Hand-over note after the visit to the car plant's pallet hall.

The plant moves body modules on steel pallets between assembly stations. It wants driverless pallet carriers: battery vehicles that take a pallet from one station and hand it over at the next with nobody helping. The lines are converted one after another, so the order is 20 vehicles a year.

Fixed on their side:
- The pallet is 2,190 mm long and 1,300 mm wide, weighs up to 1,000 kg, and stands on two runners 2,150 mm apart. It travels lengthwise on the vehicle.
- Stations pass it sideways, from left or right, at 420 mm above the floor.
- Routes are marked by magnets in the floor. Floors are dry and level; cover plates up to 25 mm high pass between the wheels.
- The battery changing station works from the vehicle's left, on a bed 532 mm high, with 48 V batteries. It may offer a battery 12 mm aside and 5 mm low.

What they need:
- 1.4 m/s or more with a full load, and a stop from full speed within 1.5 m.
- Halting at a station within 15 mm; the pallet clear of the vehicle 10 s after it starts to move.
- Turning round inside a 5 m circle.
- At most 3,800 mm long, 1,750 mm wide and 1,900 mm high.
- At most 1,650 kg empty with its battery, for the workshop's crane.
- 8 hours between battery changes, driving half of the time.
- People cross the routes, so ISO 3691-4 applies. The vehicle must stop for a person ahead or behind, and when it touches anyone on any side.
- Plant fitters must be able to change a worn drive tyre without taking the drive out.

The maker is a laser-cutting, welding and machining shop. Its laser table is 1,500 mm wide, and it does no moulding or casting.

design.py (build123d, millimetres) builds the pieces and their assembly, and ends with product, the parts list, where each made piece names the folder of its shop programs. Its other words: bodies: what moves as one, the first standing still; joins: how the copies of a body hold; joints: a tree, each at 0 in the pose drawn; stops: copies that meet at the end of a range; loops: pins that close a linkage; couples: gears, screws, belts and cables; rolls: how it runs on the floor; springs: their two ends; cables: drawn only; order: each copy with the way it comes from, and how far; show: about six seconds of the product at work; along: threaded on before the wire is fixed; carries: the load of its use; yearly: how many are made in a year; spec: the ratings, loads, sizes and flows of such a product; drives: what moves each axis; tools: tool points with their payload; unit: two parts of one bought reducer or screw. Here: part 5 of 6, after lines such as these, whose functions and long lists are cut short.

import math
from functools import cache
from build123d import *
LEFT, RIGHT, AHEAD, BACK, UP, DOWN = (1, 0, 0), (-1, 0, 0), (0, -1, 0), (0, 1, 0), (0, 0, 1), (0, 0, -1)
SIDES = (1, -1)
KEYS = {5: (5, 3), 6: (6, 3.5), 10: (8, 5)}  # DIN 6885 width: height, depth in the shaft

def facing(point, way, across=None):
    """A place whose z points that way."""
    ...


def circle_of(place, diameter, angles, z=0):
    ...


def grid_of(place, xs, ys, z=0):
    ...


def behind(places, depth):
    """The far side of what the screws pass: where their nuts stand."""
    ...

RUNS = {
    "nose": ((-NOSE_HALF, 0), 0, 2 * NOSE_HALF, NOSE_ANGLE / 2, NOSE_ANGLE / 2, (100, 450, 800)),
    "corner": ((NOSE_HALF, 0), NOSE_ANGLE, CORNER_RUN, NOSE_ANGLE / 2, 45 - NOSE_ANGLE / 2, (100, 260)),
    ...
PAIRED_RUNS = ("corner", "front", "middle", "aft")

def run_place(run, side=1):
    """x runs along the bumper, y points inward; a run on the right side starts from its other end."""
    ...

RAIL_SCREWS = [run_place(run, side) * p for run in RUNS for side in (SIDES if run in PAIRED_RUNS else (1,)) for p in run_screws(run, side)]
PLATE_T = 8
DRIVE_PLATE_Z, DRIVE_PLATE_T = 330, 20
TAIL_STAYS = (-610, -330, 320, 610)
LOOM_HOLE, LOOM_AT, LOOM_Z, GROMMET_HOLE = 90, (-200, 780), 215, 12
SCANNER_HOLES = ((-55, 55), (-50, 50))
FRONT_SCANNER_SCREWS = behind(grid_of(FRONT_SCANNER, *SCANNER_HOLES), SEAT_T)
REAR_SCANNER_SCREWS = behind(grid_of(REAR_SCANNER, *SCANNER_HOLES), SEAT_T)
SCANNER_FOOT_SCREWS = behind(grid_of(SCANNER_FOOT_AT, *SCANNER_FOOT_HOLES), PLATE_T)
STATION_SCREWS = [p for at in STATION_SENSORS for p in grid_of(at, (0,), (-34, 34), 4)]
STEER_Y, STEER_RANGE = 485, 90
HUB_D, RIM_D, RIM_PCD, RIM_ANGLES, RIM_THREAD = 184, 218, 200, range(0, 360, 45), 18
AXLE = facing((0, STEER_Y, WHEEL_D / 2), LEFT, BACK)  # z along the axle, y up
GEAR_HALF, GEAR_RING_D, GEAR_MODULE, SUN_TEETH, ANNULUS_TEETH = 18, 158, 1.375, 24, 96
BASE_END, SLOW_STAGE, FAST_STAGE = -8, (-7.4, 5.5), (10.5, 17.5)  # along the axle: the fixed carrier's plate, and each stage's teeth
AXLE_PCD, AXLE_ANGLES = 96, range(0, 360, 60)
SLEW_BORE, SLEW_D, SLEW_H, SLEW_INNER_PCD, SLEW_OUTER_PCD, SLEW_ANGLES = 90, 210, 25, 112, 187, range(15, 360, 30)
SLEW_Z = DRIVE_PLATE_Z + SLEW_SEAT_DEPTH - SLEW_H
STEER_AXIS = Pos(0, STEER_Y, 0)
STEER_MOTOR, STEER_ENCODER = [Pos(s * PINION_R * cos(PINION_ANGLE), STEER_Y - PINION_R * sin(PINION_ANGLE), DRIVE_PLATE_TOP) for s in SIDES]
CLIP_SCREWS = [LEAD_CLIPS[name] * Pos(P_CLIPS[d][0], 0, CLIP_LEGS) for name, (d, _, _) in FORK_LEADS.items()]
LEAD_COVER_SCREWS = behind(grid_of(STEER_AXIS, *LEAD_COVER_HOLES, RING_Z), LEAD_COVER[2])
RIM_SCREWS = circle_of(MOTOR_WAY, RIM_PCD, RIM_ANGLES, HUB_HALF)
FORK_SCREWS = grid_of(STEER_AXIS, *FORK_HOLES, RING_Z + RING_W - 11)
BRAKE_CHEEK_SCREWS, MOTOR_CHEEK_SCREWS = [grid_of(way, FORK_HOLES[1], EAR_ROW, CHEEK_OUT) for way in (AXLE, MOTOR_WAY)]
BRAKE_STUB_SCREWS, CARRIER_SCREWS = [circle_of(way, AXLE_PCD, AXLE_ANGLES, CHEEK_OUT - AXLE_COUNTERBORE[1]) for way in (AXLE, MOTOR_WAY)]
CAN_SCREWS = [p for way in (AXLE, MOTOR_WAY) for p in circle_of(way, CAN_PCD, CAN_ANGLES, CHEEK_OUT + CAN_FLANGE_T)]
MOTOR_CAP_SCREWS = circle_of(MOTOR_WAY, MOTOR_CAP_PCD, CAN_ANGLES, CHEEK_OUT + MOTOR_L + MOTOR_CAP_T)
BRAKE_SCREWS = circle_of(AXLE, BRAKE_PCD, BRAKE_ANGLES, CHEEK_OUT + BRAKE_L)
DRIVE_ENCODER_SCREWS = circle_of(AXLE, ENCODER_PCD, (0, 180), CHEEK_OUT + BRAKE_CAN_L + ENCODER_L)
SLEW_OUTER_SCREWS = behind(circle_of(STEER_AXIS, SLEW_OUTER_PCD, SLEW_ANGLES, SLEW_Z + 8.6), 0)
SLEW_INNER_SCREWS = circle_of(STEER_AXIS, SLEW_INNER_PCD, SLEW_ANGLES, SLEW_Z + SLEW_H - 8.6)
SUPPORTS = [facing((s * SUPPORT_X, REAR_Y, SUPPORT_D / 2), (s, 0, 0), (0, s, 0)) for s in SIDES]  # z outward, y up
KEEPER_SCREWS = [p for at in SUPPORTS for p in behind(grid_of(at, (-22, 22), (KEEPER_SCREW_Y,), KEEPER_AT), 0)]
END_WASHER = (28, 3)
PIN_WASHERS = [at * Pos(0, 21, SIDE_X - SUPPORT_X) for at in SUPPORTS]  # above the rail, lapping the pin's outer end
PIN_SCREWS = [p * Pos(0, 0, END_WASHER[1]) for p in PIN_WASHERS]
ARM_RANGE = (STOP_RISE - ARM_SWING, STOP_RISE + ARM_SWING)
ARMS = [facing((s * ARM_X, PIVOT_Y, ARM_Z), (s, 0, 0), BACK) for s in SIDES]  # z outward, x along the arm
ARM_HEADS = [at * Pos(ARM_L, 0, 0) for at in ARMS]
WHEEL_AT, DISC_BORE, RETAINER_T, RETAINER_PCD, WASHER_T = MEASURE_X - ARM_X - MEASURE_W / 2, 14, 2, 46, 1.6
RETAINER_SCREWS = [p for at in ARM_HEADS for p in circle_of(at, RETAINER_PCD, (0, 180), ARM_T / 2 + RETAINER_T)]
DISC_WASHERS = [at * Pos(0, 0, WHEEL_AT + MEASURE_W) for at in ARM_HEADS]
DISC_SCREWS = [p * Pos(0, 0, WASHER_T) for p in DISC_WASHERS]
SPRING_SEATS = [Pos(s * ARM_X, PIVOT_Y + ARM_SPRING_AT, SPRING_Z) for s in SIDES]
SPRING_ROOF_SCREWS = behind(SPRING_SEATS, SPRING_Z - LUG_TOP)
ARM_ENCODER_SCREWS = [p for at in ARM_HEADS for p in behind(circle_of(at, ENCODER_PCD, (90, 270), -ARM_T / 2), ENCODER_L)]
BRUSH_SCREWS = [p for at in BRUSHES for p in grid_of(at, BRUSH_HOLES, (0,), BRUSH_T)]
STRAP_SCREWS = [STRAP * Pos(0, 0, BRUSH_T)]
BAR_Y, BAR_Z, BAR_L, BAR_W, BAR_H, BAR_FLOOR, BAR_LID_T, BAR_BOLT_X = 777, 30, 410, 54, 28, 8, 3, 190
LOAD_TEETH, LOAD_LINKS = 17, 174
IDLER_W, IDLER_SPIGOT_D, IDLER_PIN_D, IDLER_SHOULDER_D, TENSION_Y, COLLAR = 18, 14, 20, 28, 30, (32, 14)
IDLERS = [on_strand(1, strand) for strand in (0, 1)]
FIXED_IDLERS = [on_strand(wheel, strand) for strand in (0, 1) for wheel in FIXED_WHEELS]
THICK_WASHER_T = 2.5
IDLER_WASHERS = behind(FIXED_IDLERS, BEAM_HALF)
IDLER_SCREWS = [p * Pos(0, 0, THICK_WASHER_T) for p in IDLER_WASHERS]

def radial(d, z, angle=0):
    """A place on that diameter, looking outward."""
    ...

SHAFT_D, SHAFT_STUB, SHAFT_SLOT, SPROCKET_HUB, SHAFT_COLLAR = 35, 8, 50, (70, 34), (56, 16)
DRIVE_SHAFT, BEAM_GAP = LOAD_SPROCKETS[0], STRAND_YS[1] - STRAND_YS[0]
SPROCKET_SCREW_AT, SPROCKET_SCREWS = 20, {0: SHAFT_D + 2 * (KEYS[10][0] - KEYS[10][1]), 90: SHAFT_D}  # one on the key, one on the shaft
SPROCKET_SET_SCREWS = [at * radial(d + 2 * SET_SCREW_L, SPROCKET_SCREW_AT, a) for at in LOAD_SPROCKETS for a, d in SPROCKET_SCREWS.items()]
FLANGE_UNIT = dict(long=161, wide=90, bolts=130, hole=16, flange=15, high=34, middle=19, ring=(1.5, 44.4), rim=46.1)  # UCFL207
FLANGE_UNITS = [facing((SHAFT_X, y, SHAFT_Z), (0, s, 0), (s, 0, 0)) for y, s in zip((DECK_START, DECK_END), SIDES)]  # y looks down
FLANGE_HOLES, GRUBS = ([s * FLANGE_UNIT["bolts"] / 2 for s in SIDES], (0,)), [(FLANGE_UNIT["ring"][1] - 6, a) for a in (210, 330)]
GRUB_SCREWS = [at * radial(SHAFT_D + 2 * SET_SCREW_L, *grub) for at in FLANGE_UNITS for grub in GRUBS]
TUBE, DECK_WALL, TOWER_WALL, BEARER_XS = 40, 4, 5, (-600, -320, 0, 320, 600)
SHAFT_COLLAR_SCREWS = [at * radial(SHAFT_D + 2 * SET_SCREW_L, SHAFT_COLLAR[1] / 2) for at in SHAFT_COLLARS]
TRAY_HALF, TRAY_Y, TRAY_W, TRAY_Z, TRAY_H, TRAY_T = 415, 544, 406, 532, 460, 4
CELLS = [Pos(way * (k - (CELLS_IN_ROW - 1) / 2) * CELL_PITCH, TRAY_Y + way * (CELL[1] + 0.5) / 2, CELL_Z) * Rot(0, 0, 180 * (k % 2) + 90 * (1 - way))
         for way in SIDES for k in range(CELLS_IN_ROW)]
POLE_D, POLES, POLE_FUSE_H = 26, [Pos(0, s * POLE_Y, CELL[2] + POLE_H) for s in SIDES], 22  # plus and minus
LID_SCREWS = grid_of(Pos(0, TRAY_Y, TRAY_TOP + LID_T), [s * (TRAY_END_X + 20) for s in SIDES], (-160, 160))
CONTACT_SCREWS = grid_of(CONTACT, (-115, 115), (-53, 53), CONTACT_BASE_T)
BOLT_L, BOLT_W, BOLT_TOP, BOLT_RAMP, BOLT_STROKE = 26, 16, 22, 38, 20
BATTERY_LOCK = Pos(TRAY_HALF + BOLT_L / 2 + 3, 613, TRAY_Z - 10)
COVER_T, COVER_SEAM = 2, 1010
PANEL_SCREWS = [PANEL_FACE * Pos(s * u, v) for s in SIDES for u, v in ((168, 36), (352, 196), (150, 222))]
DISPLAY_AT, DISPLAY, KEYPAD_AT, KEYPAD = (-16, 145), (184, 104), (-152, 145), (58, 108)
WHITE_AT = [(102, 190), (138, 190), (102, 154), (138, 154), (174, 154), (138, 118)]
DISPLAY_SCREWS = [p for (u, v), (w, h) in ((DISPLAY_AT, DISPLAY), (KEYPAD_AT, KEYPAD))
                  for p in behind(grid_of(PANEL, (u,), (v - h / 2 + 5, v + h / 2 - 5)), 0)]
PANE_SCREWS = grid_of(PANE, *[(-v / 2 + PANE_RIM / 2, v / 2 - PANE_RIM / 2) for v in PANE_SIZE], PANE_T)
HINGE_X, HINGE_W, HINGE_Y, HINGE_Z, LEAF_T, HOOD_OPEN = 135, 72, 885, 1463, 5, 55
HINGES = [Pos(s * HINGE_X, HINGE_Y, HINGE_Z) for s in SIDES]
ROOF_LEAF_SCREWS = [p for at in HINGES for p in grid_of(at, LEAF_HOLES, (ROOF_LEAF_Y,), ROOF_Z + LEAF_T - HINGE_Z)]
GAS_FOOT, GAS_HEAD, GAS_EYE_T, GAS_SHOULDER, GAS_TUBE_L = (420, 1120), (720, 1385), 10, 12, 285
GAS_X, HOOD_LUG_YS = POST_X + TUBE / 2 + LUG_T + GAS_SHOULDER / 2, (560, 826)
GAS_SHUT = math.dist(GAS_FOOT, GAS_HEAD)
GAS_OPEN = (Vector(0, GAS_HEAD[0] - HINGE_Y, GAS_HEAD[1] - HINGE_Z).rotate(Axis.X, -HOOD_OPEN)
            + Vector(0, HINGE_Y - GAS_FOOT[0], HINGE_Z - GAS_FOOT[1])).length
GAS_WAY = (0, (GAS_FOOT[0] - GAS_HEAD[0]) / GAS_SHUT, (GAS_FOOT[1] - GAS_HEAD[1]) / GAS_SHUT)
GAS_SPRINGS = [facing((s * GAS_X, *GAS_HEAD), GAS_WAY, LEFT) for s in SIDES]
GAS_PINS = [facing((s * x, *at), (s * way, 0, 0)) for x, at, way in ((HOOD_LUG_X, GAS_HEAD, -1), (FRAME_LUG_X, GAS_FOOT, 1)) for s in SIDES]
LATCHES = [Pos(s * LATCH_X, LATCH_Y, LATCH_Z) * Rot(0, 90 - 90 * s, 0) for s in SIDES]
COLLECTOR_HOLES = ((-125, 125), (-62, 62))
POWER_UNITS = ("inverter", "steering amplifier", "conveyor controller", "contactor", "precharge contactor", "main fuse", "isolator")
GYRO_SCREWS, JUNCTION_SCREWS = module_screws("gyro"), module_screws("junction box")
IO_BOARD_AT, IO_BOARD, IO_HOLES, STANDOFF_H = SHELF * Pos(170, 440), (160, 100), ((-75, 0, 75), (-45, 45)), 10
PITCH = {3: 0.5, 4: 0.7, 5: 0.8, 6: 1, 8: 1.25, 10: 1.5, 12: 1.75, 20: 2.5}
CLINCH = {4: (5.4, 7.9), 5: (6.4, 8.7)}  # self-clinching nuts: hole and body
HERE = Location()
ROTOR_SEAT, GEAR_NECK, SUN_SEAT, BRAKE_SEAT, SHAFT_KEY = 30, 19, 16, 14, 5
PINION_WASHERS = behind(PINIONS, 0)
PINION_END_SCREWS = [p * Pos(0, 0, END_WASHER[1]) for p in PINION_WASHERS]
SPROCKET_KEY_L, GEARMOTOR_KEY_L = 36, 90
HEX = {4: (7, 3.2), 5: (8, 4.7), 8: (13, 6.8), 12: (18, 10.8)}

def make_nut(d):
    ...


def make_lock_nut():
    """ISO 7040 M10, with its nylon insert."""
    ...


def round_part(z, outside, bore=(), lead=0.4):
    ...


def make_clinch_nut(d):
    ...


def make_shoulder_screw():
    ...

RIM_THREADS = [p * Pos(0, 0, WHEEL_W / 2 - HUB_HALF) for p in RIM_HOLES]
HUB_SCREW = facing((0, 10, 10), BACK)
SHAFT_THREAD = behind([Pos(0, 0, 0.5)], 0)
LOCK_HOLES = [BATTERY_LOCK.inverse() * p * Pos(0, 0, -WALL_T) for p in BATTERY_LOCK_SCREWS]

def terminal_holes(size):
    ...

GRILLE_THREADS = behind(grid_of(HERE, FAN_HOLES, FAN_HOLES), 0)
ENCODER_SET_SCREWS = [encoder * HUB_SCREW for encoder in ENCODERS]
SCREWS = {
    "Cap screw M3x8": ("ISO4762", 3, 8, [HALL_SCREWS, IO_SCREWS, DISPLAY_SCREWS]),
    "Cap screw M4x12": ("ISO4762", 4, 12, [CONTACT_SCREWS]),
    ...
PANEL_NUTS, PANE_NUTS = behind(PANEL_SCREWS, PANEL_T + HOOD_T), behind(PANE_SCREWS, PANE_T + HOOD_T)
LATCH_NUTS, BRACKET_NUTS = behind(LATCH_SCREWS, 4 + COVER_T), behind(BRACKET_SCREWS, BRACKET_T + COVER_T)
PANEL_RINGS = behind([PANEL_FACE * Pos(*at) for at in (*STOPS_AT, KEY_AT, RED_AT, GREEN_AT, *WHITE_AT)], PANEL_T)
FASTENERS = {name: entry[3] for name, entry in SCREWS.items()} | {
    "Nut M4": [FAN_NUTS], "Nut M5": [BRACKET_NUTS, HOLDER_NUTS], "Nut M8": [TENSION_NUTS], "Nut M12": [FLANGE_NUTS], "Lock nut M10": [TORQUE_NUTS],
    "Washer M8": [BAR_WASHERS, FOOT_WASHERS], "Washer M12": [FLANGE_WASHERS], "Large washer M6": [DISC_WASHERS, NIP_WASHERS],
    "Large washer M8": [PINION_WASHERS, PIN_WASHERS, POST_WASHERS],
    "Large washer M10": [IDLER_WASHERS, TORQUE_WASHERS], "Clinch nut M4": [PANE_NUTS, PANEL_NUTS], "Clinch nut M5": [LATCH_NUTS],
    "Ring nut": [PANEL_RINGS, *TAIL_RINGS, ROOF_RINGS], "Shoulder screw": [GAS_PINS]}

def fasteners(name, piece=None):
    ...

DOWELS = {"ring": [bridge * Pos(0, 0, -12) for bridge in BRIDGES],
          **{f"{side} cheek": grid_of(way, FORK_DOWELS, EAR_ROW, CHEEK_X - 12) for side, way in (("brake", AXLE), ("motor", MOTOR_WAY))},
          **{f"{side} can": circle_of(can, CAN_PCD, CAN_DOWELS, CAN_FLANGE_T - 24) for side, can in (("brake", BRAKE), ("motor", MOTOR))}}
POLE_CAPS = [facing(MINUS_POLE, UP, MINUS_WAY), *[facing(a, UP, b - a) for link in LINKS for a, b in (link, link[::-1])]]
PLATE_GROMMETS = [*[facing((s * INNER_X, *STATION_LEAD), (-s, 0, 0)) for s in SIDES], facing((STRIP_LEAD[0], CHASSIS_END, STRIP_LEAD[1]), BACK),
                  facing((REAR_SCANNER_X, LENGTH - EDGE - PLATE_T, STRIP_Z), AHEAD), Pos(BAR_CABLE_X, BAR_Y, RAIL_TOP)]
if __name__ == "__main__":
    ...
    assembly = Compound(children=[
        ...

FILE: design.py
        *fasteners("Cap screw M6x20"),  # Cap screw M6x20
        *fasteners("Cap screw M6x60"),  # Cap screw M6x60
        *fasteners("Cap screw M6x70"),  # Cap screw M6x70
        *fasteners("Cap screw M8x20"),  # Cap screw M8x20
        *fasteners("Cap screw M8x30"),  # Cap screw M8x30
        *fasteners("Cap screw M8x40"),  # Cap screw M8x40
        *fasteners("Cap screw M8x55"),  # Cap screw M8x55
        *fasteners("Cap screw M8x65"),  # Cap screw M8x65
        *fasteners("Cap screw M10x25"),  # Cap screw M10x25
        *fasteners("Cap screw M10x35"),  # Cap screw M10x35
        *fasteners("Cap screw M10x80"),  # Cap screw M10x80
        *fasteners("Cap screw M12x40"),  # Cap screw M12x40
        *fasteners("Button screw M3x6"),  # Button screw M3x6
        *fasteners("Button screw M4x8"),  # Button screw M4x8
        *fasteners("Button screw M4x10"),  # Button screw M4x10
        *fasteners("Button screw M5x12"),  # Button screw M5x12
        *fasteners("Button screw M5x20"),  # Button screw M5x20
        *fasteners("Button screw M5x45"),  # Button screw M5x45
        *fasteners("Button screw M6x12"),  # Button screw M6x12
        *fasteners("Button screw M6x30"),  # Button screw M6x30
        *fasteners("Button screw M8x10"),  # Button screw M8x10
        *fasteners("Button screw M8x16"),  # Button screw M8x16
        *fasteners("Button screw M8x25"),  # Button screw M8x25
        *fasteners("Countersunk screw M4x10"),  # Countersunk screw M4x10
        *fasteners("Countersunk screw M5x16"),  # Countersunk screw M5x16
        *fasteners("Countersunk screw M5x25"),  # Countersunk screw M5x25
        *fasteners("Countersunk screw M6x25"),  # Countersunk screw M6x25
        *fasteners("Countersunk screw M8x90"),  # Countersunk screw M8x90
        *fasteners("Set screw M3x4"),  # Set screw M3x4
        *fasteners("Set screw M6x10"),  # Set screw M6x10
        *fasteners("Set screw M8x10"),  # Set screw M8x10
        *fasteners("Nut M4", make_nut(4)),  # Nut M4
        *fasteners("Nut M5", make_nut(5)),  # Nut M5
        *fasteners("Nut M8", make_nut(8)),  # Nut M8
        *fasteners("Nut M12", make_nut(12)),  # Nut M12
        *fasteners("Lock nut M10", make_lock_nut()),  # Lock nut M10
        *fasteners("Large washer M6", round_part(0, [(18, WASHER_T)], [(6.4, WASHER_T)], 0)),  # Large washer M6
        *fasteners("Washer M8", round_part(0, [(16, WASHER_T)], [(8.4, WASHER_T)], 0)),  # Washer M8
        *fasteners("Large washer M8", round_part(0, [END_WASHER], [(9, END_WASHER[1])], 0)),  # Large washer M8
        *fasteners("Large washer M10", round_part(0, [(30, THICK_WASHER_T)], [(10.5, THICK_WASHER_T)], 0)),  # Large washer M10
        *fasteners("Washer M12", round_part(0, [(24, THICK_WASHER_T)], [(13, THICK_WASHER_T)], 0)),  # Washer M12
        *fasteners("Clinch nut M4", make_clinch_nut(4)),  # Clinch nut M4
        *fasteners("Clinch nut M5", make_clinch_nut(5)),  # Clinch nut M5
        *fasteners("Ring nut", round_part(0, [(29, 6)], [(22, 6)])),  # Ring nut
        *fasteners("Shoulder screw", make_shoulder_screw()),  # Shoulder screw
    ])


# ================================================================ the product
def each(name, *numbers):
    return [f"{name}-{k}" for k in numbers]


def every(name, count):
    return each(name, *range(1, count + 1))


def named(group, part=slice(None)):
    """The copies' names of a group of fasteners."""
    for name, groups in FASTENERS.items():
        before = 0
        for places in groups:
            if places is group:
                return [f"{name}-{before + k + 1}" for k in range(len(places))][part]
            before += len(places)


def made(material, finish, *names):
    return {name: {"folder": name.lower().replace(" ", "_"), "material": material, "finish": finish} for name in names}


def bought(what, material, finish, **pieces):
    """Piece names, with _ for a space, and their grams."""
    return {name.replace("_", " "): {"bought": what, "material": material, "finish": finish, "grams": grams} for name, grams in pieces.items()}


def threads(places, d, depth, male=False, pitch=None):
    return [{"male": male, "d": d, "pitch": pitch or PITCH[d], "from": list(p.position), "to": list((p * Pos(0, 0, -depth)).position)}
            for p in places]


S235, DC01, ALUMINIUM, BEARING_STEEL = "mild steel S235", "steel DC01", "aluminium 6061-T6", "bearing steel"
BLACK, YELLOW, ZINC, TYRE = "#1d1c20 paint", "#ecd040 paint", "zinc steel", "#9a6a32 rubber"
DRIVE_WHEEL = "drive wheel 250 x 80, polyurethane cast on a bolt-on steel rim, bore 184, 1400 kg"
SUPPORT_WHEEL = "heavy-duty wheel 200 x 80, polyurethane cast on an iron centre with bearing seats 62 x 17, 1500 kg"
CONTACTOR = "double-pole main contactor 48 V 125 A, coil 24 V, with mirror contact"
FLANGE_BEARING = "self-aligning two-bolt flange bearing, series 207, shaft 35, with two set screws"
PIECES = {
    **made(S235, BLACK, "Nose plate", "Nose band", "Bulkhead", "Left wall", "Right wall", "Drive plate", "Skirt lug", "Wing gusset", "Wing",
           "Outer side plate", "Inner side plate", "Beam cap", "Cross member", "Steering stop",
           "Rear plate", "Tail band", "Tail stay", "Front scanner seat", "Scanner foot", "Scanner guard", "Rear scanner seat", "Arm lug",
           "Spring roof", "Skirt", "Outer beam plate", "Inner beam plate", "Beam top", "Drive end plate", "Tension end plate", "Deck side",
           "Deck bearer", "Gearmotor plate", "Conveyor foot", "Guide post",
           "Battery rail", "Battery stop", "Tower foot", "Front post", "Rear post", "Sill rail", "Shelf rail", "Front tie", "Top rail", "Frame lug",
           "Lamp bracket"),
    **made("structural steel S355", BLACK, "Guide"),
    **made(S235, "#34343a paint", "Tray floor", "Tray side", "Tray end", "Contact holder"),
    **made(DC01, BLACK, "Hatch", "Tail box", "Side cover"),
    **made(DC01, YELLOW, "Hood crown", "Hood left corner", "Hood right corner", "Hood left side", "Hood right side", "Hood rim", "Upper cover",
           "Lower cover"),
    **made(S235, YELLOW, "Hood lug", "Hood beam", "Hinge pad", "Latch keeper"),
    **made("aluminium 6063-T6", "aluminium", "Nose rail", "Left corner rail", "Right corner rail", "Left front rail", "Right front rail",
           "Middle rail", "Left aft rail", "Right aft rail", "Short tail rail", "Long tail rail"),
    **made("aluminium 5052-H32", "#b4b6bc paint", "Grey strip", "Side pane"),
    **made("aluminium 5052-H32", "#221e20 paint", "Operator panel"),
    **made("aluminium 5052-H32", "aluminium", "Magnet bar lid", "Power panel", "Shelf"),
    **made(ALUMINIUM, "aluminium", "Motor housing", "Motor cap", "Brake can", "Measuring arm", "Measuring disc", "Magnet bar spacer", "Mast clamp"),
    **made(S235, ZINC, "Fork cheek", "Keeper", "Mast", "Bearing retainer", "Lead cover"),
    **made("steel C45", "blackened steel", "Motor stub axle", "Brake stub axle", "Wheel hub", "Support pin", "Idler pin", "Fixed idler pin",
           "Arm pin", "Measuring shaft"),
    **made("alloy steel 42CrMo4", "steel", "Rotor shaft", "Ring gear", "Pinion"),
    **made("free-cutting steel 11SMnPb30", ZINC, "Support spacer", "Bearing sleeve", "Foot spacer", "Idler sleeve"),
    **made(S235, "#4e4a54 paint", "Deck"),
    **made("HDPE", "black plastic", "Wear rail", "Battery slide"),
    **made("acetal (POM)", "black plastic", "Magnet bar housing"),
    **made("spring steel", "steel", "Arm spring"),
    **made("FR4", "green plastic", "Hall board", "IO board"),
    **made(S235, BLACK, "Lifting boss", "Jack pad", "Pocket floor"),
    **made(S235, ZINC, "Fork bridge"),
    **made(DC01, "steel", "Hub shim"),
    **made("HDPE", "black plastic", "Nip guard"),
    **made(S235, "#34343a paint", "Tray eye"),
    **made("PP", "#46464c plastic", "Battery lid"),
    **{f"{run.capitalize()} strip": {"bought": f"safety contact edge 35 x 64, 8.2 kOhm, made to {RUNS[run][2]:.0f} mm", "material": "rubber EPDM",
                                     "finish": "#241e1e rubber", "grams": round(1.1 * RUNS[run][2])}
       for run in ("nose", "tail", *PAIRED_RUNS)},
    **bought("fastener cup 52 mm", "PA6", "black plastic", Fastener_cup=12),
    **bought("LED indicator lamp 84 mm, amber, 24 V 2 W", "PC", "#f5a81e plastic", Tail_lamp=70),
    **bought("safety laser scanner 180 degrees, 24 V 17 W", "aluminium", "#e6c62a paint", Scanner=4000),
    **bought("safety laser scanner 180 degrees, 24 V 17 W", "PC", "black plastic", Scanner_window=500),
    **bought("coded optical docking sensor with two safe outputs, 24 V 1 W", "ABS", "#8c2020 plastic", Station_sensor=150),
    **bought(DRIVE_WHEEL, "polyurethane", TYRE, Drive_tyre=1170),
    **bought(DRIVE_WHEEL, S235, "grey paint", Drive_rim=6700),
    **bought(SUPPORT_WHEEL, "polyurethane", TYRE, Support_tyre=1090),
    **bought(SUPPORT_WHEEL, "cast iron", "grey paint", Support_hub=6400),
    **bought("polyurethane tread for bonding, 150 x 24, bore 138", "polyurethane", TYRE, Measuring_tyre=80),
    **bought("ball bearing 61826 C3, 130 x 165 x 18", BEARING_STEEL, "steel", Hub_bearing_inner=360, Hub_bearing_outer=570),
    **bought("ball bearing 6204-2RS C3, 20 x 47 x 14", BEARING_STEEL, "steel", Rotor_bearing_inner=35, Rotor_bearing_outer=75),
    **bought("ball bearing 6202-2RS C3, 15 x 35 x 11", BEARING_STEEL, "steel", Locating_bearing_inner=15, Locating_bearing_outer=30),
    **bought("wave spring washer 40 x 46.5 x 0.5, for a 47 mm bearing, 100 N", "spring steel", "steel", Bearing_spring=1.8),
    **bought("ball bearing 6305-2RS, 25 x 62 x 17", BEARING_STEEL, "steel", Support_bearing_inner=75, Support_bearing_outer=155),
    **bought(FLANGE_BEARING, "cast iron", "#4a5a6a paint", Flange_bearing=1034),
    **bought(FLANGE_BEARING, BEARING_STEEL, "steel", Flange_bearing_inner=216),
    **bought("double-row ball bearing 3201-2RS, 12 x 32 x 16", BEARING_STEEL, "steel", Arm_bearing_inner=18, Arm_bearing_outer=38),
    **bought("crossed roller slewing bearing 90 x 210 x 25, counterbored both ways, static 76.8 kN", BEARING_STEEL, "steel", Slewing_inner_ring=1850,
             Slewing_outer_ring=3050),
    **bought("shaft seal 140 x 165 x 12", "rubber NBR", "black rubber", Hub_seal=110),
    **bought("shaft seal 25 x 40 x 7", "rubber NBR", "black rubber", Shaft_seal=8),
    **bought("two-stage planetary wheel reducer set 24:1, 250 N m, 500 N m in an emergency stop", "case-hardening steel 16MnCr5", "steel",
             Sun_gear=115, First_carrier=650, Planet_carrier=1550, Annulus=1600),
    **bought("frameless AC induction motor 120 x 80, 48 V class, 1.2 kW, 2930 rpm, with temperature sensor", "electrical steel and copper", "copper",
             Traction_stator=5600),
    **bought("frameless AC induction motor 120 x 80, 48 V class, 1.2 kW, 2930 rpm, with temperature sensor", "electrical steel", "steel",
             Traction_rotor=1800),
    **bought("spring-applied brake 16 N m, 24 V 30 W, bore 14, with friction flange", S235, ZINC, Brake_body=2344, Brake_disc=255),
    **bought("incremental encoder 58 mm, hollow shaft 12, 1024 lines, 24 V", "aluminium", "#30588c paint", Encoder=220, Encoder_hub=35),
    **bought("cable gland M20 x 1.5, clamping 5 to 13", "brass", "chrome", Cable_gland=35),
    **bought("brushless gear motor 48 V 300 W, angular planetary gearbox 50:1, 40 N m", "aluminium and steel", "#3c3c40 paint", Steering_motor=4800,
             Steering_motor_shaft=345),
    **bought("two-channel absolute multi-turn safety encoder on a bearing flange, CAN and SSI, 24 V", "aluminium", "#30588c paint",
             Angle_encoder=700, Angle_encoder_shaft=345),
    **bought("inductive limit switch M12 x 1, range 4 mm, 24 V", "brass", "chrome", Limit_switch=30),
    **bought("shaft-mounted parallel-shaft gear motor 48 V 550 W, gearbox 80:1, 126 N m, hollow shaft 35, with 24 V brake", "cast iron",
             "#4a5a6a paint", Gearmotor=23000, Gearmotor_sleeve=1000),
    **bought("rubber buffer for a torque arm, 40 x 21, bore 10.5, fitted at 20", "rubber NBR", "black rubber", Rubber_buffer=30),
    **bought(f"keyed shafting {SHAFT_D} h9 with a continuous keyway DIN 6885 10 x 5, cut to {BEAM_GAP + 2 * SHAFT_STUB} mm", "steel C45", "steel",
             Drive_shaft=15550),
    **bought("sprocket 12B-1, 17 teeth, finished to order: bore 35, keyway 10, hub 70, 40 long", "steel C45", "steel", Load_sprocket=1250),
    **bought("idler sprocket 12B-1, 17 teeth, with ball bearing, bore 20", "steel C45", "steel", Idler_sprocket=600, Idler_inner_ring=80),
    **bought(f"roller chain 12B-1, straight plates, {LOAD_LINKS} pitches", "steel", "grey steel", Load_chain=4300),
    **{f"Key {w}x{long}": {"bought": f"parallel key DIN 6885 A {w} x {KEYS[w][0]} x {long}", "material": "steel C45", "finish": "steel"}
       for w, long in ((SHAFT_KEY, 28), (10, SPROCKET_KEY_L), (10, GEARMOTOR_KEY_L))},
    **bought("flanged plastic bush 12 x 14 x 12", "acetal (POM)", "grey plastic", Arm_bush=1),
    **bought("shaft circlip DIN 471 12 x 1", "spring steel", "blackened steel", Circlip=0.5),
    **bought("shaft circlip DIN 471 15 x 1", "spring steel", "blackened steel", Rotor_circlip=0.7),
    **bought("bore circlip DIN 472 35 x 1.5", "spring steel", "blackened steel", Bore_circlip=3.5),
    **bought("slit multi-cable clamping insert 90 x 19, for 13, 6 and 6 mm", "rubber EPDM", "black rubber", Lead_bush=135),
    **{f"{size} P-clip": {"bought": f"rubber-lined steel cable clip for a {d} mm lead and an M5 screw", "material": "steel", "finish": ZINC, "grams": grams}
       for size, d, grams in (("Large", 13, 7.5), ("Small", 6, 5.1))},
    **bought("strip brush 125 mm with holder", "PA6", "black plastic", Floor_brush=110),
    **bought("antistatic earthing strap", "rubber", "black rubber", Earthing_strap=40),
    **bought("safety reflex light barrier, type 2, 24 V 1 W", "ABS", "#46464c plastic", Light_barrier=60),
    **bought("retro-reflector in a holder", "acrylic", "#c8c8cc plastic", Reflector=30),
    **bought("lead-acid traction cell 3 PzS, 2 V 240 Ah", "PP", "#5c5c60 plastic", Cell=14200),
    **bought("screw-on terminal fuse M10 with insulating boot, 58 V 125 A", "copper on PA6", "#b02820 plastic", Pole_fuse=70),
    **bought("fully insulated pole screw M10 with hood, for traction cells", "PP on steel", "black plastic", Pole_cap=20),
    **bought("edge protection profile for 4 mm sheet, cut to length", "rubber EPDM", "black rubber", Notch_edging=7),
    **bought("battery sliding contact plate, 2 poles, 150 A", "PA6", "#46464c plastic", Contact_plate=340),
    **bought("battery sliding contact plate, 2 poles, 150 A", "copper", "copper", Plus_rail=830, Minus_rail=860),
    **bought("sprung current collector, 2 poles, 150 A", "PA6", "#46464c plastic", Collector=2400),
    **bought("slam bolt with motor release 24 V 20 W, 600 N, spring out, stroke 20, with bolt-out safety switch", "steel", ZINC, Lock_actuator=1500,
             Lock_bolt=170),
    **bought("AC traction inverter 48 V, 80 A peak, with safe torque off", "aluminium", "aluminium", Inverter=2400),
    **bought("servo amplifier 48 V, 20 A peak, with safe torque off", "aluminium", "#3c3c40 paint", Steering_amplifier=800),
    **bought("motor controller 48 V, 22 A peak, with safe torque off and brake output", "aluminium", "#3c3c40 paint", Conveyor_controller=850),
    **bought(CONTACTOR, "PBT", "black plastic", Contactor=550),
    **bought(f"{CONTACTOR} and a 22 Ohm precharge resistor across each pole", "PBT", "black plastic", Precharge_contactor=620),
    **bought("three-way fuse holder with strip fuses 100 A, 40 A and 10 A", "PBT", "#c8c8cc plastic", Main_fuse=220),
    **bought("battery isolator switch 48 V 150 A", "PBT", "#b02820 plastic", Isolator=350),
    **bought("vehicle computer 24 V 30 W, with five CAN ports and Ethernet", "aluminium", "#8c8e94 paint", Computer=3500),
    **bought("DC converter 48 V to 24 V, 15 A, with buffer charger, changeover and on-off input", "aluminium", "aluminium", Converter=1100),
    **bought("sealed lead-acid buffer battery 24 V 5 Ah, with 15 A fuse", "ABS", "#46464c plastic", Buffer_battery=3900),
    **bought("wireless LAN client 2.4 GHz, 24 V 5 W", "aluminium", "#30588c paint", Radio=350),
    **bought("yaw rate gyro, CAN, 24 V 2 W", "aluminium", "#8c8e94 paint", Gyro=500),
    **bought("junction box with CAN inputs and terminals, 24 V", "PC", "#a8aab0 plastic", Junction_box=800),
    **bought("top-hat rail EN 60715 35 x 7.5", "steel", ZINC, DIN_rail=95),
    **bought("two-channel safety controller, 24 V 12 W, with two motion modules, CAN and safe outputs of 2 A", "PC", "#e6c62a plastic",
             Safety_controller=900),
    **bought("row of 14 fuse terminals, 24 V 10 A", "PA6", "#a8aab0 plastic", Fuse_terminals=280),
    **bought("hexagon standoff M3 x 10, male and female", "brass", "chrome", Standoff=2),
    **bought("axial fan 80 x 80 x 25 with finger guard, 24 V 3 W, 64 m3/h", "PBT", "black plastic", Fan=110),
    **bought("outlet grille 80 x 80 x 25 with filter mat and M4 inserts", "ABS", "black plastic", Vent_grille=60),
    **bought("flashing lamp 70 mm, orange, 24 V 5 W", "ABS", "#2c2828 plastic", Lamp_base=120),
    **bought("flashing lamp 70 mm, orange, 24 V 5 W", "PC", "#e8502a plastic", Lamp_dome=50),
    **bought("rod antenna 2.4 GHz", "stainless steel 304", "#9a9a9e plastic", Antenna=130),
    **bought("over-centre hook latch 150 mm, with spring", "steel", "blackened steel", Latch_base=70, Latch_lever=95),
    **bought("heavy-duty steel hinge 72 mm, cranked, leaves 5 thick, 2 kN", S235, "#8c8e94 paint", Fixed_leaf=185, Roof_leaf=115),
    **bought(f"gas spring with eyes 10/22, length {GAS_OPEN:.0f}, 700 N", S235, "black paint", Gas_spring_tube=290),
    **bought(f"gas spring with eyes 10/22, length {GAS_OPEN:.0f}, 700 N", "steel", "chrome", Gas_spring_rod=170),
    **bought("snap-in flush pull 114 x 44", "ABS", "#201810 plastic", Flush_pull=22),
    **bought("text terminal with keys, 24 V 5 W", "ABS", "#9c9aa0 plastic", Display=480),
    **bought("text terminal with keys, 24 V 5 W", "glass", "#d2d450 plastic", Screen=12),
    **bought("key pad 3 x 5, 24 V", "ABS", "#d4d6dc plastic", Key_pad=130),
    **bought("mushroom stop button with yellow collar, latching, two openers, 24 V", "PA6", "#f0dc50 plastic", Stop_button=50),
    **bought("mushroom stop button with yellow collar, latching, two openers, 24 V", "PA6", "#d0202c plastic", Stop_button_head=14),
    **bought("key switch 22 mm, 24 V", "zinc", "chrome", Key_switch=60),
    **{f"{name} button": {"bought": f"lit push button 22 mm, {name.lower()}, 24 V", "material": "PA6", "finish": f"{colour} plastic", "grams": 25}
       for name, colour in (("Red", "#e02848"), ("Green", "#58b0a8"), ("White", "#e4e4ea"))},
    **{f"{name} grommet": {"bought": f"cable bush for a {hole} mm hole in {t} mm", "material": "rubber EPDM", "finish": "black rubber",
                           "grams": math.ceil(hole * t / 80)}
       for name, hole, t in (("Plate", GROMMET_HOLE, PLATE_T), ("Cover", GROMMET_HOLE, COVER_T), ("Lid", GROMMET_HOLE, BAR_LID_T),
                             ("Bulkhead", LOOM_HOLE, PLATE_T), ("Riser", LOOM_HOLE, DRIVE_PLATE_T))},
    **bought("spacer sleeve 10 x 5.3 x 34", "steel", ZINC, Tail_box_spacer=15),
    **bought("set collar DIN 705 A 20", "steel", ZINC, Set_collar=53),
    **bought("set collar DIN 705 A 35", "steel", ZINC, Shaft_collar=180),
    **bought("ring nut M22 x 1.5", "PA6", "grey plastic", Ring_nut=4),
    **{name: {"bought": f"{standard} M{d}x{length}"} for name, (standard, d, length, _) in SCREWS.items()},
    **{f"Nut M{d}": {"bought": f"ISO4032 M{d}"} for d in HEX},
    **{f"Clinch nut M{d}": {"bought": f"CLINCH M{d}"} for d in CLINCH},
    **{f"Washer M{d}": {"bought": f"ISO7089 M{d}"} for d in (8, 12)}, "Lock nut M10": {"bought": "ISO7040 M10"},
    **bought("wave spring washer 12 x 18 x 0.2, for 12 mm shaft, 25 N", "spring steel", "steel", Wave_washer=0.2),
    **bought("large or penny washer ISO7093 M10, 30 x 2.5, zinc steel", "mild steel", ZINC, Large_washer_M10=12),
    **bought("extra large washer ISO7094 M8, 28 x 3, zinc steel", "mild steel", ZINC, Large_washer_M8=13),
    **bought("large or penny washer ISO7093 M6, 18 x 1.6, zinc steel", "mild steel", ZINC, Large_washer_M6=2.8),
    **{f"Dowel {size}": {"bought": f"ISO2338 {size}"} for size in ("8x18", "8x24", "12x24", "16x45")},
    **bought("shoulder screw 8 x 12, M6, ISO 7379, 12.9", "steel", "blackened steel", Shoulder_screw=12),
}
for name, listed in {
    "Scanner": threads(behind(grid_of(HERE, *SCANNER_HOLES), 0), 6, 14),
    "Planet carrier": threads(circle_of(HERE, AXLE_PCD, AXLE_ANGLES, BASE_END), 8, GEAR_HALF + BASE_END),
    "Drive rim": threads(RIM_THREADS, 6, RIM_THREAD),
    "Encoder hub": threads([HUB_SCREW], 3, 4),
    "Set collar": threads([radial(COLLAR[0], COLLAR[1] / 2)], 6, (COLLAR[0] - IDLER_PIN_D) / 2),
    "Shaft collar": threads([radial(SHAFT_COLLAR[0], SHAFT_COLLAR[1] / 2)], 8, (SHAFT_COLLAR[0] - SHAFT_D) / 2),
    "Cable gland": threads([HERE], 20, 9, True, 1.5),
    "Limit switch": threads([HERE], 12, 22, True, 1),
    "Flange bearing inner": threads([radial(FLANGE_UNIT["rim"], *grub) for grub in GRUBS], 8, (FLANGE_UNIT["rim"] - SHAFT_D) / 2),
    "Load sprocket": [t for a, d in SPROCKET_SCREWS.items()
                      for t in threads([radial(SPROCKET_HUB[0], SPROCKET_SCREW_AT, a)], 8, (SPROCKET_HUB[0] - d) / 2)],
    "Cell": threads(POLES, 10, 18),
    **dict.fromkeys(("Pole fuse", "Pole cap"), threads([HERE], 10, 15, True)),
    **dict.fromkeys(("Steering motor shaft", "Angle encoder shaft"), threads(SHAFT_THREAD, 8, 19)),
    "Collector": threads(grid_of(HERE, *COLLECTOR_HOLES, -COVER_T), 8, 18),
    "Lock actuator": threads(LOCK_HOLES, 6, 13),
    "Vent grille": threads(GRILLE_THREADS, 4, 9),
    "Standoff": threads([HERE], 3, 6, True) + threads([Pos(0, 0, STANDOFF_H)], 3, 7),
    "Display": threads(terminal_holes(DISPLAY), 3, 6),
    "Key pad": threads(terminal_holes(KEYPAD), 3, 6),
    "Ring nut": threads([Pos(0, 0, 6)], 22, 6, False, 1.5),
    "Shoulder screw": threads([HERE], 6, 11, True),
    **dict.fromkeys(("Tail lamp", "Lamp base", "Antenna", "Stop button", "Key switch", "Red button", "Green button", "White button"),
                    threads([HERE], 22, 14, True, 1.5)),
}.items():
    PIECES[name]["threads"] = listed
for name in ("Circlip", "Rotor circlip", "Bore circlip", "Wave washer", "Bearing spring"):
    PIECES[name]["flexible"] = True


def put(copies, way=None, travel=100, **more):
    step = {"put": [copies] if isinstance(copies, str) else copies, **more}
    return step | {"from": list(way), "travel": travel} if way is not None else step


def group(name, *steps):
    return {"group": name, "steps": list(steps)}


def screwed(places, part=slice(None), travel=None):
    """One step for each direction that these fasteners come from."""
    ways = {}
    for name, place in zip(named(places, part), places[part]):
        ways.setdefault(tuple(round(v, 5) + 0.0 for v in Plane(place).z_dir), []).append(name)
    piece = named(places)[0].rpartition("-")[0]
    return [put(names, way, travel or (SCREWS[piece][2] + 5 if piece in SCREWS else 40)) for way, names in ways.items()]


def out(side):
    return (side, 0, 0)


def normal(place):
    return tuple(round(v, 5) for v in Plane(place).z_dir)


def joined(how, copy, *others):
    return [[copy, other, how] for other in others]


def paired(how, firsts, seconds):
    return [[a, b, how] for a, b in zip(firsts, seconds)]


def dowels(*groups):
    """The copies' names of those groups of dowels."""
    owners = [name for name, places in DOWELS.items() for _ in places]
    return [f"Dowel 8x24-{k + 1}" for k, name in enumerate(owners) if name in groups]


def bearing(name, k):
    return [f"{name} bearing inner-{k}", f"{name} bearing outer-{k}"]


TWO = tuple(zip((1, 2), SIDES))
RAIL_NAMES = {"corner": ["Left corner rail-1", "Right corner rail-1"], "front": ["Left front rail-1", "Right front rail-1"],
              "middle": every("Middle rail", 2), "aft": ["Left aft rail-1", "Right aft rail-1"],
              "nose": ["Nose rail-1"], "short tail": ["Short tail rail-1"], "long tail": ["Long tail rail-1"]}
ANNULUS_DOWELS, STAYS = every("Dowel 8x18", 2), every("Tail stay", len(TAIL_STAYS))
BEAM_TOPS = every("Beam top", 2)
HOOD_SIDES, HOOD_CORNERS = ["Hood left side-1", "Hood right side-1"], ["Hood left corner-1", "Hood right corner-1"]
PANEL_FITTINGS = [*every("Stop button", 2), *every("Stop button head", 2), "Key switch-1", "Red button-1", "Green button-1",
                  *every("White button", len(WHITE_AT))]
POWER_MODULES = [f"{name.capitalize()}-1" for name in POWER_UNITS]
CONTACT_PARTS, DRIVE_KEY_NAMES = ["Contact plate-1", "Plus rail-1", "Minus rail-1"], [*every("Key 10x36", 2), "Key 10x90-1"]
# each idler: its joint, the strand that it serves, and whether it runs outside the chain's loop
IDLER_JOINTS = [("front idler", 1, False), ("rear idler", 2, False),
                *[(f"{side} {name} idler", k, name != "end") for k, side in ((1, "front"), (2, "rear"))
                  for name in ("end", "left snub", "right snub")]]

# MAG fillet welds on chassis, tower, conveyor and tray; TIG corner and butt welds on the hood
# Free cut edges of weldments and folded covers are brushed to 0.2 to 0.5 by hand before the paint; they are drawn square
JOINS = [
    *joined("weld", "Bulkhead-1", "Nose plate-1", "Nose band-1", "Left wall-1", "Right wall-1", "Drive plate-1", *every("Wing", 2),
            *every("Inner side plate", 2), *every("Outer side plate", 2)),
    *joined("weld", "Nose plate-1", "Nose band-1", "Left wall-1", "Right wall-1", *every("Wing gusset", 2)),
    *joined("weld", "Front scanner seat-1", "Scanner guard-1", "Scanner foot-1"),
    *joined("weld", "Drive plate-1", "Left wall-1", "Right wall-1", *every("Skirt lug", 2), *every("Steering stop", 2)),
    *paired("weld", every("Wing", 2), every("Wing gusset", 2)),
    *[j for k in (1, 2) for j in joined("weld", f"Inner side plate-{k}", *every("Cross member", 4), f"Beam cap-{k}", "Rear plate-1")
      + joined("weld", f"Outer side plate-{k}", f"Beam cap-{k}", "Rear plate-1", "Tail band-1")],
    *paired("weld", every("Lifting boss", 4), each("Beam cap", 1, 1, 2, 2)),
    *[j for plate in ("Inner side plate", "Outer side plate") for j in paired("weld", every("Jack pad", 4), each(plate, 1, 1, 2, 2))],
    *joined("weld", "Rear plate-1", "Rear scanner seat-1", *STAYS), *joined("weld", "Tail band-1", *STAYS),
    *joined("weld", "Cross member-2", *every("Arm lug", 4), *every("Spring roof", 2)),
    *paired("weld", each("Spring roof", 1, 1, 2, 2), every("Arm lug", 4)),
    *[j for k in (1, 2) for j in joined("weld", f"Inner beam plate-{k}", BEAM_TOPS[k - 1], f"Drive end plate-{k}", f"Tension end plate-{k}",
                                        *every("Deck side", 2), *every("Deck bearer", len(BEARER_XS)))],
    *[j for k in (1, 2) for j in joined("weld", f"Outer beam plate-{k}", BEAM_TOPS[k - 1], f"Drive end plate-{k}", f"Tension end plate-{k}")],
    *[j for plate in ("Inner beam plate", "Outer beam plate") for j in paired("weld", every("Pocket floor", 4), each(plate, 1, 2, 1, 2))],
    *joined("weld", "Gearmotor plate-1", *every("Deck bearer", 2)),
    *paired("weld", every("Conveyor foot", 4), each("Deck side", 1, 1, 2, 2)),
    *paired("weld", every("Conveyor foot", 4), each("Inner beam plate", 1, 2, 1, 2)),
    *paired("weld", each("Guide", 1, 1, 1, 2, 2, 2), every("Guide post", 6)),
    *joined("weld", "Tray floor-1", *every("Tray side", 2), *every("Tray end", 2)), ["Tray eye-1", "Tray end-1", "weld"],
    *[j for k in (1, 2) for j in joined("weld", f"Tray end-{k}", *every("Tray side", 2))],
    *paired("weld", every("Tower foot", 4), ["Front post-1", "Rear post-1", "Front post-2", "Rear post-2"]),
    *[j for k in (1, 2) for j in joined("weld", f"Shelf rail-{k}", f"Front post-{k}", f"Rear post-{k}", "Front tie-1", f"Frame lug-{k}")
      + joined("weld", f"Sill rail-{k}", f"Front post-{k}", f"Rear post-{k}")],
    *joined("weld", "Top rail-1", *every("Rear post", 2)), *joined("weld", "Battery stop-1", *every("Battery rail", 2)),

    *joined("weld", "Hood crown-1", *HOOD_SIDES, *HOOD_CORNERS, *every("Hood lug", 2), *every("Hinge pad", 2)),
    *joined("weld", "Hood beam-1", *every("Hood lug", 2), *every("Hinge pad", 2)), *paired("weld", HOOD_SIDES, HOOD_CORNERS),
    *paired("weld", HOOD_SIDES, every("Latch keeper", 2)), *joined("weld", "Hood rim-1", "Hood crown-1", "Hood right side-1", *HOOD_CORNERS),
    *[[f"{run.split()[-1].capitalize()} strip-{k + 1}", rail, "snap"] for run, rails in RAIL_NAMES.items() for k, rail in enumerate(rails)],
    *joined("press", "Wheel hub-1", *ANNULUS_DOWELS, *every("Hub bearing outer", 2), *every("Hub seal", 2)),
    ["Wheel hub-1", "Annulus-1", "glue"],  # the annulus lies in retaining compound; its two dowels carry the torque
    *joined("press", "Rotor shaft-1", "Traction rotor-1", "Rotor bearing inner-1", "Locating bearing inner-1", *every("Key 5x28", 2)),
    ["Rotor circlip-1", "Rotor shaft-1", "snap"], ["Bore circlip-1", "Brake stub axle-1", "snap"],
    *joined("press", "Motor stub axle-1", "Shaft seal-1", "Dowel 12x24-1"), ["Traction stator-1", "Motor housing-1", "glue"],
    *joined("press", "Ring gear-1", "Dowel 16x45-1", *dowels("ring")), ["Lead bush-1", "Slewing inner ring-1", "press"],
    *paired("press", each("Fork bridge", 1, 2, 2, 1), dowels("brake cheek", "motor cheek")),
    *paired("press", each("Fork cheek", 1, 1, 2, 2), dowels("brake can", "motor can")),
    *paired("press", each("Support hub", 1, 1, 2, 2), every("Support bearing outer", 4)),
    *paired("press", each("Measuring arm", 1, 1, 2, 2), every("Arm bush", 4)),
    *paired("press", every("Measuring arm", 2), every("Arm bearing outer", 2)),
    *paired("press", every("Measuring shaft", 2), every("Arm bearing inner", 2)),
    *paired("glue", every("Measuring disc", 2), every("Measuring tyre", 2)),
    *paired("snap", every("Circlip", 4), every("Arm pin", 4)),
    *joined("press", "Drive shaft-1", *DRIVE_KEY_NAMES),
    *paired("snap", [*every("Plate grommet", 5), "Lid grommet-1", "Bulkhead grommet-1", "Riser grommet-1"],
            [*every("Inner side plate", 2), "Rear plate-1", "Tail band-1", "Nose plate-1", "Magnet bar lid-1", "Bulkhead-1", "Drive plate-1"]),
    *joined("snap", "Upper cover-1", *every("Cover grommet", 3)),
    *joined("rests", "Tray floor-1", *every("Cell", len(CELLS))), ["Notch edging-1", "Tray side-1", "snap"],
    *joined("snap", "DIN rail-1", "Safety controller-1", "Fuse terminals-1"),
    *joined("press", "Hood left side-1", *named(PANE_NUTS)), *joined("press", "Hood crown-1", *named(PANEL_NUTS)),
    *joined("press", "Upper cover-1", *named(LATCH_NUTS)), ["Flush pull-1", "Hood crown-1", "snap"],
]

BODIES = {
    "chassis": ["Nose plate-1"],
    "fork": ["Ring gear-1", "Lead cover-1", "Lead bush-1", "Slewing inner ring-1", "Dowel 16x45-1", "Dowel 12x24-1", *dowels(*DOWELS), *every("Fork cheek", 2),
             *every("Fork bridge", 2), "Motor stub axle-1", "Brake stub axle-1", "Planet carrier-1", *every("Hub bearing inner", 2), "Hub shim-1",
             "Rotor bearing outer-1", "Bearing spring-1", "Locating bearing outer-1", "Bore circlip-1", "Shaft seal-1", "Motor housing-1",
             "Traction stator-1", "Motor cap-1", "Brake body-1", "Brake can-1", *every("Cable gland", 2), "Encoder-1",
             *[n for g in (FORK_SCREWS, BRAKE_CHEEK_SCREWS, MOTOR_CHEEK_SCREWS, BRAKE_STUB_SCREWS, CARRIER_SCREWS, CAN_SCREWS, MOTOR_CAP_SCREWS,
                           BRAKE_SCREWS, DRIVE_ENCODER_SCREWS, SLEW_INNER_SCREWS, LEAD_COVER_SCREWS) for n in named(g)]],
    "drive wheel": ["Wheel hub-1", "Drive rim-1", "Drive tyre-1", *named(RIM_SCREWS), "Annulus-1", *ANNULUS_DOWELS, *every("Hub bearing outer", 2),
                    *every("Hub seal", 2)],
    "first carrier": ["First carrier-1"],
    "traction rotor": ["Rotor shaft-1", "Traction rotor-1", "Sun gear-1", "Brake disc-1", "Encoder hub-1", "Set screw M3x4-1",
                       "Rotor bearing inner-1", "Locating bearing inner-1", "Rotor circlip-1", *every("Key 5x28", 2)],
    "steering pinion": ["Steering motor shaft-1", "Pinion-1", named(PINION_WASHERS)[0], named(PINION_END_SCREWS)[0]],
    "feedback pinion": ["Angle encoder shaft-1", "Pinion-2", named(PINION_WASHERS)[1], named(PINION_END_SCREWS)[1]],
    "drive shaft": ["Drive shaft-1", "Gearmotor sleeve-1", *DRIVE_KEY_NAMES, *every("Load sprocket", 2), *every("Flange bearing inner", 2),
                    *every("Shaft collar", 2), *[n for g in (SPROCKET_SET_SCREWS, SHAFT_COLLAR_SCREWS, GRUB_SCREWS) for n in named(g)]],
    **{name: [f"Idler sprocket-{k + 1}"] for k, (name, _, _) in enumerate(IDLER_JOINTS)},
    "battery": ["Tray floor-1", *every("Tray side", 2), *every("Tray end", 2), *every("Cell", len(CELLS)), "Pole fuse-1", *CONTACT_PARTS,
                *named(CONTACT_SCREWS), "Tray eye-1", "Notch edging-1", *every("Pole cap", len(POLE_CAPS)), "Battery lid-1", *named(LID_SCREWS)],
    "battery bolt": ["Lock bolt-1"],
    "hood": ["Hood crown-1", *HOOD_SIDES, *HOOD_CORNERS, "Hood rim-1", *every("Hood lug", 2), "Hood beam-1", *every("Hinge pad", 2),
             *every("Latch keeper", 2), *every("Roof leaf", 2), "Side pane-1", "Flush pull-1", "Operator panel-1", "Display-1", "Screen-1",
             "Key pad-1", *PANEL_FITTINGS, *named(GAS_PINS)[:2],
             *[n for g in (PANEL_SCREWS, PANEL_NUTS, PANEL_RINGS, DISPLAY_SCREWS, PANE_SCREWS, PANE_NUTS, ROOF_LEAF_SCREWS) for n in named(g)]],
}


def hinge(name, on, moves, place, axis, **more):
    return {"name": name, "type": "hinge", "on": on, "moves": moves, "at": list(place.position), "axis": list(axis), **more}


JOINTS = [
    hinge("steering", "chassis", "fork", STEER_AXIS * Pos(0, 0, SLEW_Z + SLEW_H / 2), UP, range=[-STEER_RANGE, STEER_RANGE]),
    hinge("drive wheel", "fork", "drive wheel", AXLE, LEFT),
    hinge("first carrier", "fork", "first carrier", AXLE, LEFT),
    hinge("traction rotor", "fork", "traction rotor", AXLE, LEFT),
    hinge("steering pinion", "chassis", "steering pinion", STEER_MOTOR, UP),
    hinge("feedback pinion", "chassis", "feedback pinion", STEER_ENCODER, UP),
    hinge("conveyor", "chassis", "drive shaft", FLANGE_UNITS[0] * Pos(0, 0, FLANGE_UNIT["middle"]), BACK),
    *[hinge(name, "chassis", name, place, BACK) for (name, _, _), place in zip(IDLER_JOINTS, IDLERS + FIXED_IDLERS)],
    {"name": "battery bolt", "type": "slide", "on": "chassis", "moves": "battery bolt", "at": list(BATTERY_LOCK.position), "axis": list(DOWN),
     "range": [0, BOLT_STROKE]},
    {"name": "battery", "type": "slide", "on": "chassis", "moves": "battery", "at": [0, TRAY_Y, TRAY_Z], "axis": list(LEFT),
     "range": [0, 2 * TRAY_HALF + 50], "after": {"battery bolt": BOLT_STROKE}, "comes_out": True, "lifts_off": True},
    hinge("hood", "chassis", "hood", HINGES[0], RIGHT, range=[0, HOOD_OPEN], after={"left latch": 90, "right latch": 90},
          holds_by=["Gas spring tube-1", "Gas spring rod-1"]),
]
STOPS = [
    {"joint": "battery", "at": 0, "between": ["Tray floor-1", "Battery stop-1"]},
    {"joint": "hood", "at": 0, "between": ["Hood right side-1", "Lower cover-1"]},
    {"joint": "hood", "at": HOOD_OPEN, "between": ["Gas spring rod-1", "Gas spring tube-1"]},
]
LOOPS, SPRINGS = [], []
for (k, s), side in zip(TWO, ("left", "right")):
    pair, first = (2 * k - 1, 2 * k), slice(2 * k - 2, 2 * k)
    BODIES |= {
        f"{side} support wheel": [f"Support hub-{k}", f"Support tyre-{k}", *each("Support bearing outer", *pair)],
        f"{side} arm": [f"Measuring arm-{k}", *each("Arm bush", *pair), f"Arm bearing outer-{k}", f"Encoder-{k + 1}",
                        f"Bearing retainer-{k}", *named(RETAINER_SCREWS, first), *named(ARM_ENCODER_SCREWS, first), named(SPRING_SEATS)[k - 1]],
        f"{side} measuring wheel": [f"Measuring shaft-{k}", f"Measuring disc-{k}", f"Measuring tyre-{k}", f"Arm bearing inner-{k}",
                                    f"Encoder hub-{k + 1}", f"Set screw M3x4-{k + 1}", named(DISC_WASHERS)[k - 1], named(DISC_SCREWS)[k - 1]],
        f"{side} latch": [f"Latch lever-{k}"], f"{side} gas tube": [f"Gas spring tube-{k}"], f"{side} gas rod": [f"Gas spring rod-{k}"],
    }
    JOINTS += [
        hinge(f"{side} support wheel", "chassis", f"{side} support wheel", SUPPORTS[k - 1], LEFT),
        # a level floor holds the arm at 0; it rises over a bump, and drops into a dip
        hinge(f"{side} arm", "chassis", f"{side} arm", ARMS[k - 1], LEFT, range=list(ARM_RANGE)),
        hinge(f"{side} measuring wheel", f"{side} arm", f"{side} measuring wheel", ARM_HEADS[k - 1], LEFT),
        hinge(f"{side} latch", "chassis", f"{side} latch", LATCHES[k - 1], (0, 0, s), range=[0, 90],
              holds_by=[f"Latch lever-{k}", f"Latch base-{k}"]),
        hinge(f"{side} gas spring", "hood", f"{side} gas tube", GAS_SPRINGS[k - 1], LEFT),
        {"name": f"{side} gas rod", "type": "slide", "on": f"{side} gas tube", "moves": f"{side} gas rod", "at": list(GAS_SPRINGS[k - 1].position),
         "axis": list(GAS_WAY), "range": [0, GAS_OPEN - GAS_SHUT]},
    ]
    STOPS += [{"joint": f"{side} arm", "at": end, "between": [f"Measuring arm-{k}", f"Arm pin-{2 * k}"]} for end in ARM_RANGE]
    STOPS += [{"joint": f"{side} latch", "at": angle, "between": [f"Latch lever-{k}", f"Latch {other}-{k}"]}
              for angle, other in ((0, "keeper"), (90, "base"))]
    LOOPS.append({"between": [f"{side} gas rod", "chassis"], "at": [s * GAS_X, *GAS_FOOT], "axis": list(LEFT)})
    SPRINGS.append({"copy": f"Arm spring-{k}", "from": [f"{side} arm", list(SPRING_SEATS[k - 1].position)],
                    "to": ["chassis", list(SPRING_ROOF_SCREWS[k - 1].position)]})


def rear_wheel_steps(k, s):
    pair, first = (2 * k - 1, 2 * k), slice(2 * k - 2, 2 * k)
    return [
        group(f"support wheel {k}", put([f"Support hub-{k}", f"Support tyre-{k}"]), put(bearing("Support", pair[0]), out(-s)),
              put(f"Bearing sleeve-{k}", out(s)), put(bearing("Support", pair[1]), out(s))),
        put(f"@support wheel {k}", DOWN, 250), put(each("Support spacer", *pair), DOWN), put(f"Support pin-{k}", out(-s), 120),
        put(f"Keeper-{k}", UP, 40), *screwed(KEEPER_SCREWS, first), *screwed(PIN_WASHERS, slice(k - 1, k)), *screwed(PIN_SCREWS, slice(k - 1, k)),
        group(f"measuring wheel {k}", put(f"Measuring disc-{k}"), put(f"Measuring tyre-{k}", out(s))),
        group(f"measuring arm {k}", put(f"Measuring arm-{k}"), put(f"Arm bush-{pair[0]}", out(s)), put(f"Arm bush-{pair[1]}", out(-s)),
              put(bearing("Arm", k), out(s)), put(f"Bearing retainer-{k}", out(s)), *screwed(RETAINER_SCREWS, first),
              put(f"Measuring shaft-{k}", out(s)), put(f"@measuring wheel {k}", out(s)), *screwed(DISC_WASHERS, slice(k - 1, k)),
              *screwed(DISC_SCREWS, slice(k - 1, k)), put([f"Encoder-{k + 1}", f"Encoder hub-{k + 1}"], out(-s)), *screwed(ARM_ENCODER_SCREWS, first),
              *screwed(ENCODER_SET_SCREWS, slice(k, k + 1), 30), *screwed(SPRING_SEATS, slice(k - 1, k))),
        *screwed(SPRING_ROOF_SCREWS, slice(k - 1, k)), put(f"Arm spring-{k}", DOWN, 150), put(f"@measuring arm {k}", DOWN, 200),
        put(each("Wave washer", *pair), out(-s), 20), put(each("Arm pin", *pair), out(-s), 60), put(each("Circlip", *pair), out(s), 20),
        put(f"Station sensor-{k}", out(s), 120), *screwed(STATION_SCREWS, first),
    ]


def idler_steps(k, s):
    """The tension idler on its pin between two collars, and the three fixed idlers of that strand."""
    inward, outward, part = (0, s, 0), (0, -s, 0), slice(3 * k - 3, 3 * k)
    steps = [put([f"Idler sprocket-{k}", f"Idler inner ring-{k}"], UP, 150), put(each("Set collar", 2 * k - 1, 2 * k), UP, 150),
             put(f"Idler pin-{k}", outward, 120)]
    for n, way in zip(range(3 * k - 2, 3 * k + 1), (UP, DOWN, DOWN)):
        steps += [put([f"Idler sprocket-{n + 2}", f"Idler inner ring-{n + 2}"], way, 150), put(f"Idler sleeve-{n}", way, 150),
                  put(f"Fixed idler pin-{n}", inward, 120)]
    return steps + screwed(IDLER_WASHERS, part) + screwed(IDLER_SCREWS, part)


def bumper_steps():
    steps = []
    for run, rails in RAIL_NAMES.items():
        steps += [put(rail, normal(run_place(run, s) * facing((0, 0, 0), AHEAD))) for rail, s in zip(rails, SIDES)]
    steps += screwed(RAIL_SCREWS)
    for run in ("nose", "tail", *PAIRED_RUNS):
        steps += [put(f"{run.capitalize()} strip-{k}", normal(run_place(run, s) * facing((0, 0, 0), AHEAD)))
                  for k, s in TWO[:1 + (run in PAIRED_RUNS)]]
    return steps


KEY_WAY = normal(DRIVE_SHAFT * radial(SHAFT_D, 0))
ORDER = [
    put("Nose plate-1"), put("Nose band-1", DOWN), put("Bulkhead-1", BACK),
    group("drive bridge", put("Drive plate-1"), put("Left wall-1", LEFT), put("Right wall-1", RIGHT)),  # its bearing seat is milled now
    put("@drive bridge", UP, 450), put(every("Steering stop", 2), UP, 60), put(every("Skirt lug", 2), AHEAD, 250),
    put(every("Wing gusset", 2), UP, 450),
    *[put(f"Wing-{k}", (s, 0, 1), 300) for k, s in TWO],
    put(every("Inner side plate", 2), DOWN, 250), put(every("Cross member", 4), DOWN, 200), put(every("Arm lug", 4), DOWN, 150),
    put(every("Spring roof", 2), UP, 150), put("Rear plate-1", BACK),
    *[group(f"beam cap {k}", put(f"Beam cap-{k}"), put(each("Lifting boss", 2 * k - 1, 2 * k), DOWN)) for k in (1, 2)],
    *[put(f"Outer side plate-{k}", out(s)) for k, s in TWO], *[put(f"@beam cap {k}", UP) for k in (1, 2)], put(every("Jack pad", 4), DOWN),
    put("Rear scanner seat-1", UP, 200), put(STAYS, UP, 250), put("Tail band-1", BACK),
    *[put(f"Plate grommet-{k + 1}", normal(place), 30) for k, place in enumerate(PLATE_GROMMETS)], put("Bulkhead grommet-1", BACK, 30),
    put("Riser grommet-1", UP, 40),
    group("front scanner", put("Front scanner seat-1"), put("Scanner foot-1", BACK), put("Scanner guard-1", UP, 250),
          put(["Scanner-1", "Scanner window-1"], AHEAD, 250), *screwed(FRONT_SCANNER_SCREWS)),
    put("@front scanner", AHEAD, 300), *screwed(SCANNER_FOOT_SCREWS),
    put(["Scanner-2", "Scanner window-2"], BACK, 250), *screwed(REAR_SCANNER_SCREWS),
    *[step for k, s in TWO for step in rear_wheel_steps(k, s)],
    put(every("Floor brush", 4), DOWN, 120), *screwed(BRUSH_SCREWS), put("Earthing strap-1", DOWN, 120), *screwed(STRAP_SCREWS),
    put("Junction box-1", UP), *screwed(JUNCTION_SCREWS),
    group("wheel", put("Wheel hub-1"), put("Annulus-1", LEFT), put(ANNULUS_DOWELS[0], BACK, 40), put(ANNULUS_DOWELS[1], AHEAD, 40),
          put(["Drive rim-1", "Drive tyre-1"], LEFT), *screwed(RIM_SCREWS), put(bearing("Hub", 2), RIGHT), put("Hub seal-2", RIGHT)),
    # The cans' dowels are pressed in while each cheek lies bare on the press's table
    *[group(f"{side} cheek", put(f"Fork cheek-{k}"), put(dowels(f"{side} can"), out(s), 40)) for (k, s), side in zip(TWO, ("brake", "motor"))],
    group("motor side", put("Motor stub axle-1"), put("Shaft seal-1", RIGHT), put("Dowel 12x24-1", LEFT, 40), put("@motor cheek", RIGHT)),
    group("brake stub", put("Brake stub axle-1"), put("Hub shim-1", RIGHT, 40)),
    *[group(f"fork bridge {k}", put(f"Fork bridge-{k}"), put(dowels("brake cheek")[k - 1], LEFT, 40), put(dowels("motor cheek")[2 - k], RIGHT, 40))
      for k in (1, 2)],
    group("stator", put("Motor housing-1"), put("Traction stator-1", RIGHT, 160), put("Cable gland-1", UP, 30)),
    group("brake can", put("Brake can-1"), put("Cable gland-2", UP, 30)),
    group("ring gear", put("Ring gear-1"), put("Dowel 16x45-1", UP, 60), put(dowels("ring"), DOWN, 40), put("Lead cover-1", DOWN),
          *screwed(LEAD_COVER_SCREWS)),
    # The reducer is built up in view, through the hub's open brake side
    group("hub drive", put("Rotor shaft-1"), put("Traction rotor-1", RIGHT, 150), put(bearing("Rotor", 1), RIGHT), put("@motor side", LEFT, 280),
          put("@wheel", LEFT, 250), put("Planet carrier-1", LEFT, 220), *screwed(CARRIER_SCREWS), put("First carrier-1", LEFT, 200),
          put("Key 5x28-1", path=[[0, 12, 0], [200, 0, 0]]), put("Sun gear-1", LEFT, 200), put(bearing("Hub", 1), LEFT, 180),
          put("Hub seal-1", LEFT, 160), put("@brake stub", LEFT, 180), put(bearing("Locating", 1), LEFT, 150),
          put(["Rotor circlip-1", "Bore circlip-1"], LEFT, 130), *[put(f"@fork bridge {k}", LEFT, 150) for k in (1, 2)],
          *screwed(MOTOR_CHEEK_SCREWS), put("@ring gear", UP), *screwed(FORK_SCREWS), put("@stator", RIGHT, 180),
          put("Bearing spring-1", RIGHT, 40), put("Motor cap-1", RIGHT), *screwed(MOTOR_CAP_SCREWS),
          # What follows comes off sideways for a new tyre
          put("@brake cheek", LEFT, 150), *screwed(BRAKE_CHEEK_SCREWS), *screwed(BRAKE_STUB_SCREWS), put("Key 5x28-2", path=[[0, 12, 0], [120, 0, 0]]),
          put(["Brake body-1", "Brake disc-1"], LEFT, 120), *screwed(BRAKE_SCREWS), put("@brake can", LEFT, 120),
          *screwed(CAN_SCREWS), put(["Encoder-1", "Encoder hub-1"], LEFT), *screwed(DRIVE_ENCODER_SCREWS),
          *screwed(ENCODER_SET_SCREWS, slice(1), 30)),
    put(["Slewing outer ring-1", "Slewing inner ring-1"], DOWN, 320), *screwed(SLEW_OUTER_SCREWS),
    put("@hub drive", DOWN, 340), *screwed(SLEW_INNER_SCREWS), put("Lead bush-1", UP, 60),
    put(["Large P-clip-1", *every("Small P-clip", 2)], UP, 40), *screwed(CLIP_SCREWS),
    *[group(name, put([f"{name}-1", f"{name} shaft-1"]), put(f"Pinion-{k}", DOWN), *screwed(PINION_WASHERS, slice(k - 1, k)),
            *screwed(PINION_END_SCREWS, slice(k - 1, k))) for k, name in ((1, "Steering motor"), (2, "Angle encoder"))],
